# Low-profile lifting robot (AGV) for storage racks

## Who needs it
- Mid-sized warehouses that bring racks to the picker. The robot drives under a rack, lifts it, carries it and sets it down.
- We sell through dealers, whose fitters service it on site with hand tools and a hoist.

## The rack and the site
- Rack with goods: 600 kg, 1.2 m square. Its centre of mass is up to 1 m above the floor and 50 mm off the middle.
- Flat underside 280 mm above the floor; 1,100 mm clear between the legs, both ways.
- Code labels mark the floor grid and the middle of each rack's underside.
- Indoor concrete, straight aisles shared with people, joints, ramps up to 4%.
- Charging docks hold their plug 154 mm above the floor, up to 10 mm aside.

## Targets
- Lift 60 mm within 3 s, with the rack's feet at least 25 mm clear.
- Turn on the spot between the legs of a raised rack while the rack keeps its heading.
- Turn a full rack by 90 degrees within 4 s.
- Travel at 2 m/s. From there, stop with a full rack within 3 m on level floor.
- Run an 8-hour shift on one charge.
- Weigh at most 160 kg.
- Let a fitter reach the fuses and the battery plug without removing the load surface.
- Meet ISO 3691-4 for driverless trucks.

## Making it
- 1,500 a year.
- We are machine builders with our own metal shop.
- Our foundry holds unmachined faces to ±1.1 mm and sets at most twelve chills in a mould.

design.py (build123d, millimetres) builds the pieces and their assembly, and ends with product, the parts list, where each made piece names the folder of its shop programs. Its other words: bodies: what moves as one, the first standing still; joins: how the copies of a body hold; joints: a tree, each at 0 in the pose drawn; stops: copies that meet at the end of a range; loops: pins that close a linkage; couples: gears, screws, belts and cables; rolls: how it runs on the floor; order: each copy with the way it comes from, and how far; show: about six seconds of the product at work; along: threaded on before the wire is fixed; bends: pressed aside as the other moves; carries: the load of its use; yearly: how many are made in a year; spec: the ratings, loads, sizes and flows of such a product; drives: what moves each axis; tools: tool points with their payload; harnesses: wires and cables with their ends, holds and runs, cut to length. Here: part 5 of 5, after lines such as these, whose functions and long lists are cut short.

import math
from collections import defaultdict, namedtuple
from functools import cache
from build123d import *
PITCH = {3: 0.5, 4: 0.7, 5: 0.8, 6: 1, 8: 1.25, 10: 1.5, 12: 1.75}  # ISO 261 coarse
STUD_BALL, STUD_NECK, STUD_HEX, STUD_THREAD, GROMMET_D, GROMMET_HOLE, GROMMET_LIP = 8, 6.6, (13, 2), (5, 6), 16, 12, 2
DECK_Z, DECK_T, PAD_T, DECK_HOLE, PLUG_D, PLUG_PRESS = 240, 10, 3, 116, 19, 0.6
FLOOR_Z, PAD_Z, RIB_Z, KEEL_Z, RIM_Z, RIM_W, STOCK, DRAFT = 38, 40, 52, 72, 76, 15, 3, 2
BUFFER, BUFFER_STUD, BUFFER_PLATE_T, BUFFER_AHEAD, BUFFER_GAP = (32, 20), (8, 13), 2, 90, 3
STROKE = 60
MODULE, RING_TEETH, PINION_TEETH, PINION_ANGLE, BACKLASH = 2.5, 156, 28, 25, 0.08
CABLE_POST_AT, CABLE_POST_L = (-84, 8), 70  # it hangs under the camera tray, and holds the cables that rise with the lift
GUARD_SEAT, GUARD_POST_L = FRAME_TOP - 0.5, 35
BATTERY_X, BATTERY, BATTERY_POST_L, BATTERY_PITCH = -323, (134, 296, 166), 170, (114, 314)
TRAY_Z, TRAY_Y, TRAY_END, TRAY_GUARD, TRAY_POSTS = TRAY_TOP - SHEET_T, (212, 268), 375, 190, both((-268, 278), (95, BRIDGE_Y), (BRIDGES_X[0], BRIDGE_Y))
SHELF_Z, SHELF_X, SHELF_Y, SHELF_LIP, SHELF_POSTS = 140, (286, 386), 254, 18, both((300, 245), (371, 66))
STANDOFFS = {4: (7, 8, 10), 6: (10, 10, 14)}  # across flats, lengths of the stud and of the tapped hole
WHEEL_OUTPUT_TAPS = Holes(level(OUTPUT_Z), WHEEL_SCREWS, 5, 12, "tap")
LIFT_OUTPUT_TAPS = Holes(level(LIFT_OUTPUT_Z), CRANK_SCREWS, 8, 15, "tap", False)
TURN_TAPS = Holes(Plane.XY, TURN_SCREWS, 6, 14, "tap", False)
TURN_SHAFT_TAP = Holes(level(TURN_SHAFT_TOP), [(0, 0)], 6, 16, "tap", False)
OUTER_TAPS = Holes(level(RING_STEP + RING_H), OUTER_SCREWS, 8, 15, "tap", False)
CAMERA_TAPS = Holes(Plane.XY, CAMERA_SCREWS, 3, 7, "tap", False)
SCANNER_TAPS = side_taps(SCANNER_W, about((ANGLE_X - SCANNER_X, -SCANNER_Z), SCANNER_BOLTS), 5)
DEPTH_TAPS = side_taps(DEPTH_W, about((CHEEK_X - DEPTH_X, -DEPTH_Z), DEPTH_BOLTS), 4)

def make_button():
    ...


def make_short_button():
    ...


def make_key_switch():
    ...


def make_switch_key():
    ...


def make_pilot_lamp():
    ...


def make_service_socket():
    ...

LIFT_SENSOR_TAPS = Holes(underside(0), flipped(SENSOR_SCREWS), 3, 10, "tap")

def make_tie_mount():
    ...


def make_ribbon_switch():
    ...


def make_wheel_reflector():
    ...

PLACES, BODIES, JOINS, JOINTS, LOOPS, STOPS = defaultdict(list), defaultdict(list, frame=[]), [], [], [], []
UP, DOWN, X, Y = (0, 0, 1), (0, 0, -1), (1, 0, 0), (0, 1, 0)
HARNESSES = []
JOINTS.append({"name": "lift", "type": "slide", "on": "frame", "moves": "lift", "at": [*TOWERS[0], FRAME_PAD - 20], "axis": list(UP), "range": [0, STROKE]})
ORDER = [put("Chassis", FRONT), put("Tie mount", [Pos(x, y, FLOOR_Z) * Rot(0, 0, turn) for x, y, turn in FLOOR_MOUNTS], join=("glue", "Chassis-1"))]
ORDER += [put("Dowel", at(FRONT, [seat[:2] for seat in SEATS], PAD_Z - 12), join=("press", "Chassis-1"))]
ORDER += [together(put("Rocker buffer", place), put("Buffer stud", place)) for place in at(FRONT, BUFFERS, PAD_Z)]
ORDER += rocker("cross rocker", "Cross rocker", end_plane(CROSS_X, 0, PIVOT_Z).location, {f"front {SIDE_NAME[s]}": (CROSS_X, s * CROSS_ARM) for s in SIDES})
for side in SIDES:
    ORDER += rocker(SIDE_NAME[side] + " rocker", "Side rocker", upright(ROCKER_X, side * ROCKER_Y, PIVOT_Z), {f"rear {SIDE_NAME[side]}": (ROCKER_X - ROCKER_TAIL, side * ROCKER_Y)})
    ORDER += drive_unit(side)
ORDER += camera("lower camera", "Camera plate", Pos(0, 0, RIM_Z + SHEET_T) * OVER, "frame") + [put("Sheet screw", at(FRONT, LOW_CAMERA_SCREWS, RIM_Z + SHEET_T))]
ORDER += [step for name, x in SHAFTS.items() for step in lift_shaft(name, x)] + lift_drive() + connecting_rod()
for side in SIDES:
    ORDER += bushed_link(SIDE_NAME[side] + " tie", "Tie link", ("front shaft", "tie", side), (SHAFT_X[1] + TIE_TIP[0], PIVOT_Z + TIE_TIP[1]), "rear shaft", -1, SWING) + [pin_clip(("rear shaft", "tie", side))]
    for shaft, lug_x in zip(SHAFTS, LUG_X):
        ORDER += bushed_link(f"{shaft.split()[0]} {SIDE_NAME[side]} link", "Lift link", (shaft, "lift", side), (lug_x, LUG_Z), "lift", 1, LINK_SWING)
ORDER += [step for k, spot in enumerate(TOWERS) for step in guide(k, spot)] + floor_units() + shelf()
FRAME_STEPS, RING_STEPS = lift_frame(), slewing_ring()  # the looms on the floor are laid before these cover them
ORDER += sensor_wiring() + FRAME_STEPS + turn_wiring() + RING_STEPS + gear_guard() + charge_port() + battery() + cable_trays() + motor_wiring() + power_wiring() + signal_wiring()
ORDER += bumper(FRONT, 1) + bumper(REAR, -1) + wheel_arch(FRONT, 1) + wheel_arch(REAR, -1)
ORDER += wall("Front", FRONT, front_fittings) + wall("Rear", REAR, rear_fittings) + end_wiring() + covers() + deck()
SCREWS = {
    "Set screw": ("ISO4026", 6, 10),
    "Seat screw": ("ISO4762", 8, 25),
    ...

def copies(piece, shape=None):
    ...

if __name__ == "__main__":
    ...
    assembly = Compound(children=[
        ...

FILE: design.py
        *copies("Reset button", make_button()),  # Reset button
        *copies("Power button", make_button()),  # Power button
        *copies("Mode button", make_short_button()),  # Mode button
        *copies("Key switch", make_key_switch()),  # Key switch
        *copies("Switch key", make_switch_key()),  # Switch key
        *copies("Pilot lamp", make_pilot_lamp()),  # Pilot lamp
        *copies("Service socket", make_service_socket()),  # Service socket
        *copies("Ribbon switch", make_ribbon_switch()),  # Ribbon switch
        *copies("Tie mount", make_tie_mount()),  # Tie mount
        *copies("Wheel reflector", make_wheel_reflector()),  # Wheel reflector
        *copies("Set screw"),  # Set screw
        *copies("Seat screw"),  # Seat screw
        *copies("Caster screw"),  # Caster screw
        *copies("Reducer screw"),  # Reducer screw
        *copies("Bracket screw"),  # Bracket screw
        *copies("Wheel screw"),  # Wheel screw
        *copies("Face screw"),  # Face screw
        *copies("Crank screw"),  # Crank screw
        *copies("Foot screw"),  # Foot screw
        *copies("Tower screw"),  # Tower screw
        *copies("Turn screw"),  # Turn screw
        *copies("Pinion screw"),  # Pinion screw
        *copies("Post screw"),  # Post screw
        *copies("Ring screw"),  # Ring screw
        *copies("Carrier screw"),  # Carrier screw
        *copies("Deck screw"),  # Deck screw
        *copies("Zero mark"),  # Zero mark
        *copies("Tray screw"),  # Tray screw
        *copies("Plate screw"),  # Plate screw
        *copies("Unit screw"),  # Unit screw
        *copies("Sheet screw"),  # Sheet screw
        *copies("Small screw"),  # Small screw
        *copies("Keeper screw"),  # Keeper screw
        *copies("Crank pin screw"),  # Crank pin screw
        *copies("Band screw"),  # Band screw
        *copies("Arch screw"),  # Arch screw
        *copies("Socket screw"),  # Socket screw
        *copies("Stay screw"),  # Stay screw
        *copies("Light screw"),  # Light screw
    ])

# ---------------------------------------------------------------- Product
# The foundry solution-treats and ages the A356 castings to T6 before they are machined

STEEL, PIN_STEEL, SHEET, PLASTIC, LINED = "structural steel S355", "steel C45", "steel DC01", "PC-ABS", "mild steel strip with sintered bronze and PTFE lining"
ZINC, BRIGHT, BLACK, ORANGE = "zinc steel", "bright steel", "#18191b plastic", "#f2700f plastic"
WHEEL_DRIVE = "planetary wheel gearmotor 13:1, servo 48 V 750 W 3000 rpm, with spring brake and encoder"
LIFT_DRIVE = "planetary gearmotor 280:1, 300 N m, output flange on taper roller bearings for 440 N m of tilt, servo 48 V 400 W 3000 rpm, with spring brake and encoder"
TURN_DRIVE = "right-angle planetary gearmotor 35:1, 30 N m, servo 48 V 400 W 3000 rpm, with spring brake and encoder"
SLEWING_RING = "four-point ball slewing bearing 296 x 395 x 28, 156 teeth of module 2.5, sealed"
CASTER = "twin-wheel swivel castor 65 x 25 polyurethane on steel, plate 78 x 78 with four 9 mm holes, 300 kg"
SPHERICAL, ROCKER_BUFFER = "spherical plain bearing GE20 C, maintenance-free, 20 x 35 x 16", "stop buffer 32 x 20, 90 Shore A, with stud M8 x 13"
DISPLAY, CHARGE_SOCKET = "snap-in 3.5 inch display 24 V 1 W, CAN", "finger-safe docking charge socket, two poles 60 V 40 A and two lagging pilot contacts, with leads"
STOP_BUTTON = "low emergency stop button 16 mm, 30 mm head, twist release, 2 NC"
KEY_SWITCH = "key switch 16 mm, spring return, 2 NO, with key"


def made(folder, material, finish):
    return {"folder": folder, "material": material, "finish": finish}


def unit(name, grams, finish, threads=None, material=None):
    entry = {"bought": name, "grams": grams, "finish": finish, "threads": threads, "material": material}
    return {key: value for key, value in entry.items() if value}


def thread(male, d, pitch, start, end):
    return {"male": male, "d": d, "pitch": pitch, "from": [0, 0, start], "to": [0, 0, end]}


def taps(*sets):
    return [{"male": False, "d": h.d, "pitch": PITCH[h.d], "from": list(h.plane.from_local_coords((*spot, 0))), "to": list(h.plane.from_local_coords((*spot, -h.depth)))} for h in sets for spot in h.spots]


def standoff(d, length, grams):
    _, stud, hole = STANDOFFS[d]
    return unit(f"steel hexagon standoff, male-female, M{d} x {length} + {stud}", grams, ZINC, [thread(True, d, PITCH[d], 0, -stud), thread(False, d, PITCH[d], length, length - hole)])


def low_head_screw(standard, d, length, grams):
    return unit(f"low-head socket cap screw {standard} M{d} x {length}", grams, "blackened steel", [thread(True, d, PITCH[d], 0, -length)])


def push_button(action, finish):
    return unit(f"panel push button 16 mm, {action}, flush, 3 A", 16, finish, [thread(True, 16, 1, 0, -15)])


ROLLERS = [name for name in BODIES if name.endswith("roller")]

product = {
    "name": "Under-ride lifting robot, 600 kg",
    "yearly": 1500,
    "pieces": {
        "Chassis": made("chassis", "aluminium A356", "#1b1b1d paint"),
        "Pivot seat": made("pivot_seat", STEEL, ZINC),
        "Side rocker": made("side_rocker", STEEL, ZINC),
        "Cross rocker": made("cross_rocker", STEEL, ZINC),
        "Rocker hub": made("rocker_hub", STEEL, ZINC),
        "Caster plate": made("caster_plate", STEEL, ZINC),
        "Rocker pin": made("rocker_pin", "hardened shaft steel", BRIGHT),
        "Drive bracket": made("drive_bracket", STEEL, ZINC),
        "Wheel hub": made("wheel_hub", "aluminium A356", "aluminium"),
        "Tyre": made("tyre", "TPU", "#232325 plastic"),
        "Wheel face": made("wheel_face", PLASTIC, BLACK),
        "Torque tube": made("torque_tube", STEEL, ZINC),
        "Bell crank": made("bell_crank", STEEL, ZINC),
        "Drive arm": made("drive_arm", STEEL, ZINC),
        "Lift axle": made("lift_axle", "hardened shaft steel", BRIGHT),
        "Link pin": made("link_pin", PIN_STEEL, BRIGHT),
        "Short shaft": made("short_shaft", PIN_STEEL, BRIGHT),
        "Keeper plate": made("keeper_plate", STEEL, ZINC),
        "Rod pin": made("rod_pin", PIN_STEEL, BRIGHT),
        "Crank pin": made("crank_pin", PIN_STEEL, BRIGHT),
        "Lift link": made("lift_link", STEEL, ZINC),
        "Tie link": made("tie_link", STEEL, ZINC),
        "Connecting rod": made("connecting_rod", STEEL, ZINC),
        "Crank": made("crank", PIN_STEEL, "blackened steel"),
        "Motor foot": made("motor_foot", "ductile iron", "grey paint"),
        "Guide tower": made("guide_tower", "aluminium A356", "aluminium"),
        "Guide post": made("guide_post", PIN_STEEL, BRIGHT),
        "Lift frame": made("lift_frame", "aluminium A356", "aluminium"),
        "Pinion": made("pinion", "alloy steel 42CrMo4", "blackened steel"),
        "Deck carrier": made("deck_carrier", "aluminium 6061-T6", "black anodised"),
        "Deck": made("deck", "aluminium 6061-T6", "#1b1b1d paint"),
        "Deck pad": made("deck_pad", "rubber NBR", "#555452 plastic"),
        "Pad plug": made("pad_plug", "rubber NBR", "#555452 plastic"),
        "Rating plate": made("rating_plate", "aluminium 5052-H32", "#5e6062 paint"),
        "Front shell": made("front_shell", PLASTIC, ORANGE),
        "Rear shell": made("rear_shell", PLASTIC, ORANGE),
        "Front panel": made("front_panel", PLASTIC, BLACK),
        "Rear panel": made("rear_panel", PLASTIC, BLACK),
        "Front cover": made("front_cover", PLASTIC, BLACK),
        "Rear cover": made("rear_cover", PLASTIC, BLACK),
        "Wheel arch": made("wheel_arch", PLASTIC, BLACK),
        "Gear guard": made("gear_guard", PLASTIC, BLACK),
        "Left lens": made("left_lens", "PC", "#1fae7a plastic"),
        "Right lens": made("right_lens", "PC", "#1fae7a plastic"),
        "Bumper": made("bumper", "rubber EPDM", "black rubber"),
        "Mudguard": made("mudguard", "ABS", BLACK),
        "Cable tray": made("cable_tray", SHEET, ZINC),
        "Cable bridge": made("cable_bridge", SHEET, ZINC),
        "Shelf": made("shelf", SHEET, ZINC),
        "Retaining plate": made("retaining_plate", SHEET, ZINC),
        "Scanner bracket": made("scanner_bracket", SHEET, ZINC),
        "Harness plate": made("harness_plate", SHEET, ZINC),
        "Camera plate": made("camera_plate", SHEET, ZINC),
        "Camera tray": made("camera_tray", SHEET, "#1b1b1d paint"),
        "Power board": made("power_board", "FR4", "green"),
        "IO board": made("io_board", "FR4", "green"),
        "Light board": made("light_board", "FR4", "green"),
        "Socket stay": made("socket_stay", STEEL, ZINC),
        "Camera bracket": made("camera_bracket", SHEET, ZINC),
        "Tie pin": made("tie_pin", PIN_STEEL, BRIGHT),
        "Crank washer": made("crank_washer", "free-cutting steel 11SMnPb30", ZINC),
        "Wheel reducer": unit(WHEEL_DRIVE, 2000, BRIGHT),
        "Wheel output": unit(WHEEL_DRIVE, 1100, BRIGHT, taps(WHEEL_OUTPUT_TAPS)),
        "Drive motor": unit(WHEEL_DRIVE, 1900, "black paint"),
        "Drive brake": unit(WHEEL_DRIVE, 650, "aluminium"),
        "Drive encoder": unit(WHEEL_DRIVE, 120, BLACK),
        "Lift reducer": unit(LIFT_DRIVE, 5400, BRIGHT),
        "Lift output": unit(LIFT_DRIVE, 1000, BRIGHT, taps(LIFT_OUTPUT_TAPS)),
        "Lift motor": unit(LIFT_DRIVE, 1150, "black paint"),
        "Lift brake": unit(LIFT_DRIVE, 420, "aluminium"),
        "Lift encoder": unit(LIFT_DRIVE, 90, BLACK),
        "Turn reducer": unit(TURN_DRIVE, 1600, "aluminium", taps(TURN_TAPS)),
        "Turn output": unit(TURN_DRIVE, 150, BRIGHT, taps(TURN_SHAFT_TAP)),
        "Turn motor": unit(TURN_DRIVE, 1150, "black paint"),
        "Turn brake": unit(TURN_DRIVE, 420, "aluminium"),
        "Turn encoder": unit(TURN_DRIVE, 90, BLACK),
        "Inner race": unit(SLEWING_RING, 3550, BRIGHT),
        "Outer race": unit(SLEWING_RING, 4850, BRIGHT, taps(OUTER_TAPS)),
        "Ball cage": unit(SLEWING_RING, 310, BRIGHT),
        "Ring seal": unit(SLEWING_RING, 10, "black rubber", material="rubber NBR"),
        "Caster top": unit(CASTER, 460, ZINC),
        "Caster fork": unit(CASTER, 400, ZINC),
        "Caster wheels": unit(CASTER, 480, "dark grey plastic"),
        "Spherical race": unit(SPHERICAL, 32, "blackened steel"),
        "Spherical ball": unit(SPHERICAL, 34, BRIGHT),
        "Flanged bush": unit("flanged composite bush 20 x 23 x 16.5, flange 30", 16, "bronze", material=LINED),
        "Guide bush": unit("wrapped composite bush 25 x 28 x 20", 19, "bronze", material=LINED),
        "Circlip": unit("shaft circlip DIN 471 20 x 1.2, groove 19 x 1.3", 1.3, "blackened steel", material="spring steel"),
        "Key": unit("parallel key DIN6885 A 6 x 6 x 20, steel C45", 5.3, BRIGHT, material=PIN_STEEL),
        "Pinion washer": unit("shaft end washer 6.4 x 28 x 2", 9, ZINC),
        "Bracket pin": {"bought": "ISO2338 8x24"},
        "Dowel": {"bought": "ISO2338 8x20"},
        "Clinch nut": {"bought": "CLINCH M4"},
        "Cover nut": {"bought": "CLINCH M5"},
        "Bridge nut": {"bought": "CLINCH M6"},
        "Board standoff": {"bought": "STANDOFF M3x8"},
        "Band nut": {"bought": "ISO10511 M4"},
        "Sensor nut": {"bought": "ISO4035 M8x1"},
        "Panel nut": unit("panel nut M16 x 1", 2.4, "nickel", [thread(False, 16, 1, 0, 3)]),
        "Shelf post": standoff(6, SHELF_Z - PAD_Z, 66),
        "Tray post": standoff(6, TRAY_Z - PAD_Z, 100),
        "Battery post": standoff(6, BATTERY_POST_L, 114),
        "Guard post": standoff(4, GUARD_POST_L, 11),
        "Cable post": standoff(4, CABLE_POST_L, 23),
        "Battery foam": unit("self-adhesive EPDM foam strip 120 x 20 x 6", 2, "black rubber", material="foam"),
        "Lead grommet": unit("rubber sleeve grommet for an 8 mm hole, bore 5, 18 long", 1, "black rubber", material="rubber EPDM"),
        "Rocker buffer": unit(ROCKER_BUFFER, 17, "#b5651d plastic", material="rubber, polyurethane 90 Shore A"),
        "Buffer stud": unit(ROCKER_BUFFER, 17, ZINC, [thread(True, BUFFER_STUD[0], PITCH[BUFFER_STUD[0]], 0, -BUFFER_STUD[1])]),
        "Cover stud": unit("ball stud 8 with thread M5 x 6", 5, ZINC, [thread(True, STUD_THREAD[0], PITCH[STUD_THREAD[0]], 0, -STUD_THREAD[1])]),
        "Cover grommet": unit("rubber grommet for an 8 mm ball stud, 12 mm hole, 3.2 wall", 1, "black rubber", material="rubber EPDM"),
        "Battery": unit("LiFePO4 battery pack 48 V 25 Ah, 15 cells, with BMS protection, thermistor, shunt, contactor, SB50 socket, "
                        "charge port with pilot relay, 60 A main and 30 A charge fuse in a capped box outside, two grips and two locating holes", 12000, "#27476e paint"),
        "Servo driver": unit("servo driver 48 V 20 A, 50 A peak, CAN, two-channel safe torque off, quick-stop input, encoder output, 24 V brake output", 300, "dark grey paint"),
        "Safety relay": unit("programmable safety relay 24 V 4 W: two-channel stop and key, OSSD and two 8.2 k edge inputs, speed and direction monitor for two encoders, "
                             "monitored reset, safe outputs for halt, torque off and three field pairs", 260, "yellow plastic"),
        "Brake resistor": unit("aluminium-clad braking resistor 2.5 ohm 100 W, 3 kJ a pulse, with 120 C thermostat (NC) and leads", 220, "aluminium"),
        "Controller": unit("fanless robot controller 24 V 12 W with CAN, USB and PoE switch", 520, "aluminium"),
        "Radio": unit("wireless LAN client, PoE 24 V 2 W, with stub aerial", 80, "dark grey paint"),
        "Code camera": unit("code-reading USB camera 5 V 1.5 W with ring light", 95, "black paint", taps(CAMERA_TAPS)),
        "Scanner": unit("type 3 safety laser scanner 80 x 80 x 95, 24 V 4 W, 3 m, eight fields chosen by three input pairs, two OSSD outputs, system and Ethernet leads", 670, BLACK, taps(*SCANNER_TAPS)),
        "Depth camera": unit("USB depth camera 5 V 1.5 W with lead", 50, BLACK, taps(*DEPTH_TAPS)),
        "Lift sensor": unit("flat inductive proximity sensor 24 V, 5 mm, with lead", 20, "yellow plastic", taps(LIFT_SENSOR_TAPS)),
        "Zero sensor": unit("inductive proximity sensor M8 x 1, 24 V, 4 mm, non-flush, with 4-pin M8 connector", 15, "nickel", [thread(True, 8, 1, 0, -35)]),
        "Range sensor": unit("snap-in infrared range sensor 24 V, with lead", 8, BLACK, material="ABS"),
        "Loudspeaker": unit("flat loudspeaker 70 x 70 x 20, 8 ohm, 3 W, with leads", 90, "black paint"),
        "Display": unit(DISPLAY, 60, BLACK, material="ABS"),
        "Display glass": unit(DISPLAY, 10, "#7c8794 plastic"),
        "Charge socket": unit(CHARGE_SOCKET, 45, BLACK, material="PA6-GF30 V0"),
        "Charge contact": unit(CHARGE_SOCKET, 8, "copper", material="copper"),
        "Pilot contact": unit(CHARGE_SOCKET, 0.5, "copper", material="copper"),
        "Stop ring": unit("yellow legend disc 40 mm for a 16 mm stop button", 0.7, "#d9a520 plastic", material="PVC"),
        "Stop body": unit(STOP_BUTTON, 5, "#d9a520 plastic", [thread(True, 16, 1, -0.5, -9.5)], "PA6"),
        "Stop head": unit(STOP_BUTTON, 6, "red plastic", material="PA6"),
        "Stop contacts": unit(STOP_BUTTON, 5, "grey plastic", material="PA6"),
        "Reset button": push_button("momentary", "#3d5f8f plastic"),
        "Power button": push_button("latching", "black anodised"),
        "Mode button": unit("short piezo push button 16 mm, momentary, 12 long, with leads", 9, "stainless steel", [thread(True, 16, 1, 0, -9)]),
        "Key switch": unit(KEY_SWITCH, 22, "stainless steel", [thread(True, 16, 1, 0, -15)]),
        "Switch key": unit(KEY_SWITCH, 5, "nickel"),
        "Pilot lamp": unit("snap-in LED pilot lamp 8 mm, 24 V 0.2 W, with leads", 1, "grey plastic", material="PA6"),
        "Service socket": unit("M12 panel socket, 4 pins, with cap and leads", 18, BLACK, [thread(True, 16, 1, 0, -12)]),
        "Ribbon switch": unit("ribbon safety switch 15 x 4 x 713, normally open with 8.2 k end resistor, self-adhesive, with lead", 55, "yellow plastic", material="TPE"),
        "Tie mount": unit("self-adhesive cable tie mount 12.5 x 12.5", 0.3, "white plastic", material="PA6"),
        "Wheel reflector": unit("self-adhesive amber reflector 36 x 18", 0.7, "#f59a3c plastic", material="acrylic"),
        **{name: {"bought": f"{standard} {'M' * (standard != 'TAPPING')}{d}x{length}", "finish": "blackened steel"} for name, (standard, d, length) in SCREWS.items()},
        "Ring screw": low_head_screw(*SCREWS["Ring screw"], 17),
    },
    "bodies": dict(BODIES),
    "joins": JOINS,
    "joints": JOINTS,
    "stops": STOPS,
    "bends": [[f"Rocker buffer-{k}", f"Side rocker-{k}"] for k in (1, 2)],
    "loops": LOOPS,
    "couples": [{"follows": "pinion", "drive": "turntable", "ratio": -RING_TEETH / PINION_TEETH, "between": ["Pinion-1", "Outer race-1"]}],
    "rolls": {"along": list(X), "wheels": [["left wheel", "Tyre-1"], ["right wheel", "Tyre-2"], *[[name, *BODIES[name]] for name in ROLLERS]]},
    "drives": [
        {"joint": "left wheel", "by": ["Wheel reducer-1", "Wheel output-1"], "rated": 28, "peak": 56, "speed": 1380, "brake": True},  # 2.39 N m x 13 x 0.9
        {"joint": "right wheel", "by": ["Wheel reducer-2", "Wheel output-2"], "rated": 28, "peak": 56, "speed": 1380, "brake": True},
        {"joint": "lift", "by": ["Lift reducer-1", "Lift output-1"], "rated": 7200, "peak": 12000, "speed": 27, "brake": True},  # 1.27 N m x 280 x 0.85, at the linkage's worst angle, less friction
        {"joint": "turntable", "by": ["Turn reducer-1", "Turn output-1"], "rated": 150, "peak": 250, "speed": 90, "brake": True},  # the reducer's 30 N m x 5.57 x 0.9
    ],
    "tools": [{"on": "Deck-1", "at": [0, 0, DECK_Z + DECK_T + PAD_T], "payload_kg": 600}],
    "carries": [{"on": ["Deck pad-1"], "newtons": 5900}],
    "harnesses": HARNESSES,
    "order": ORDER,
    "show": [
        {"move": {"roll": 500}, "seconds": 1.2},
        {"move": {"lift": STROKE}, "seconds": 2},
        {"move": {"turntable": 90}, "seconds": 1.5},
        {"move": {"roll": 0}, "seconds": 1.2},
        {"move": {"lift": 0, "turntable": 0}, "seconds": 2},
    ],
    "spec": {"size": [940, 650, 253], "grams": 140000, "volts": 48, "watts": 140, "run_hours": 8},
}
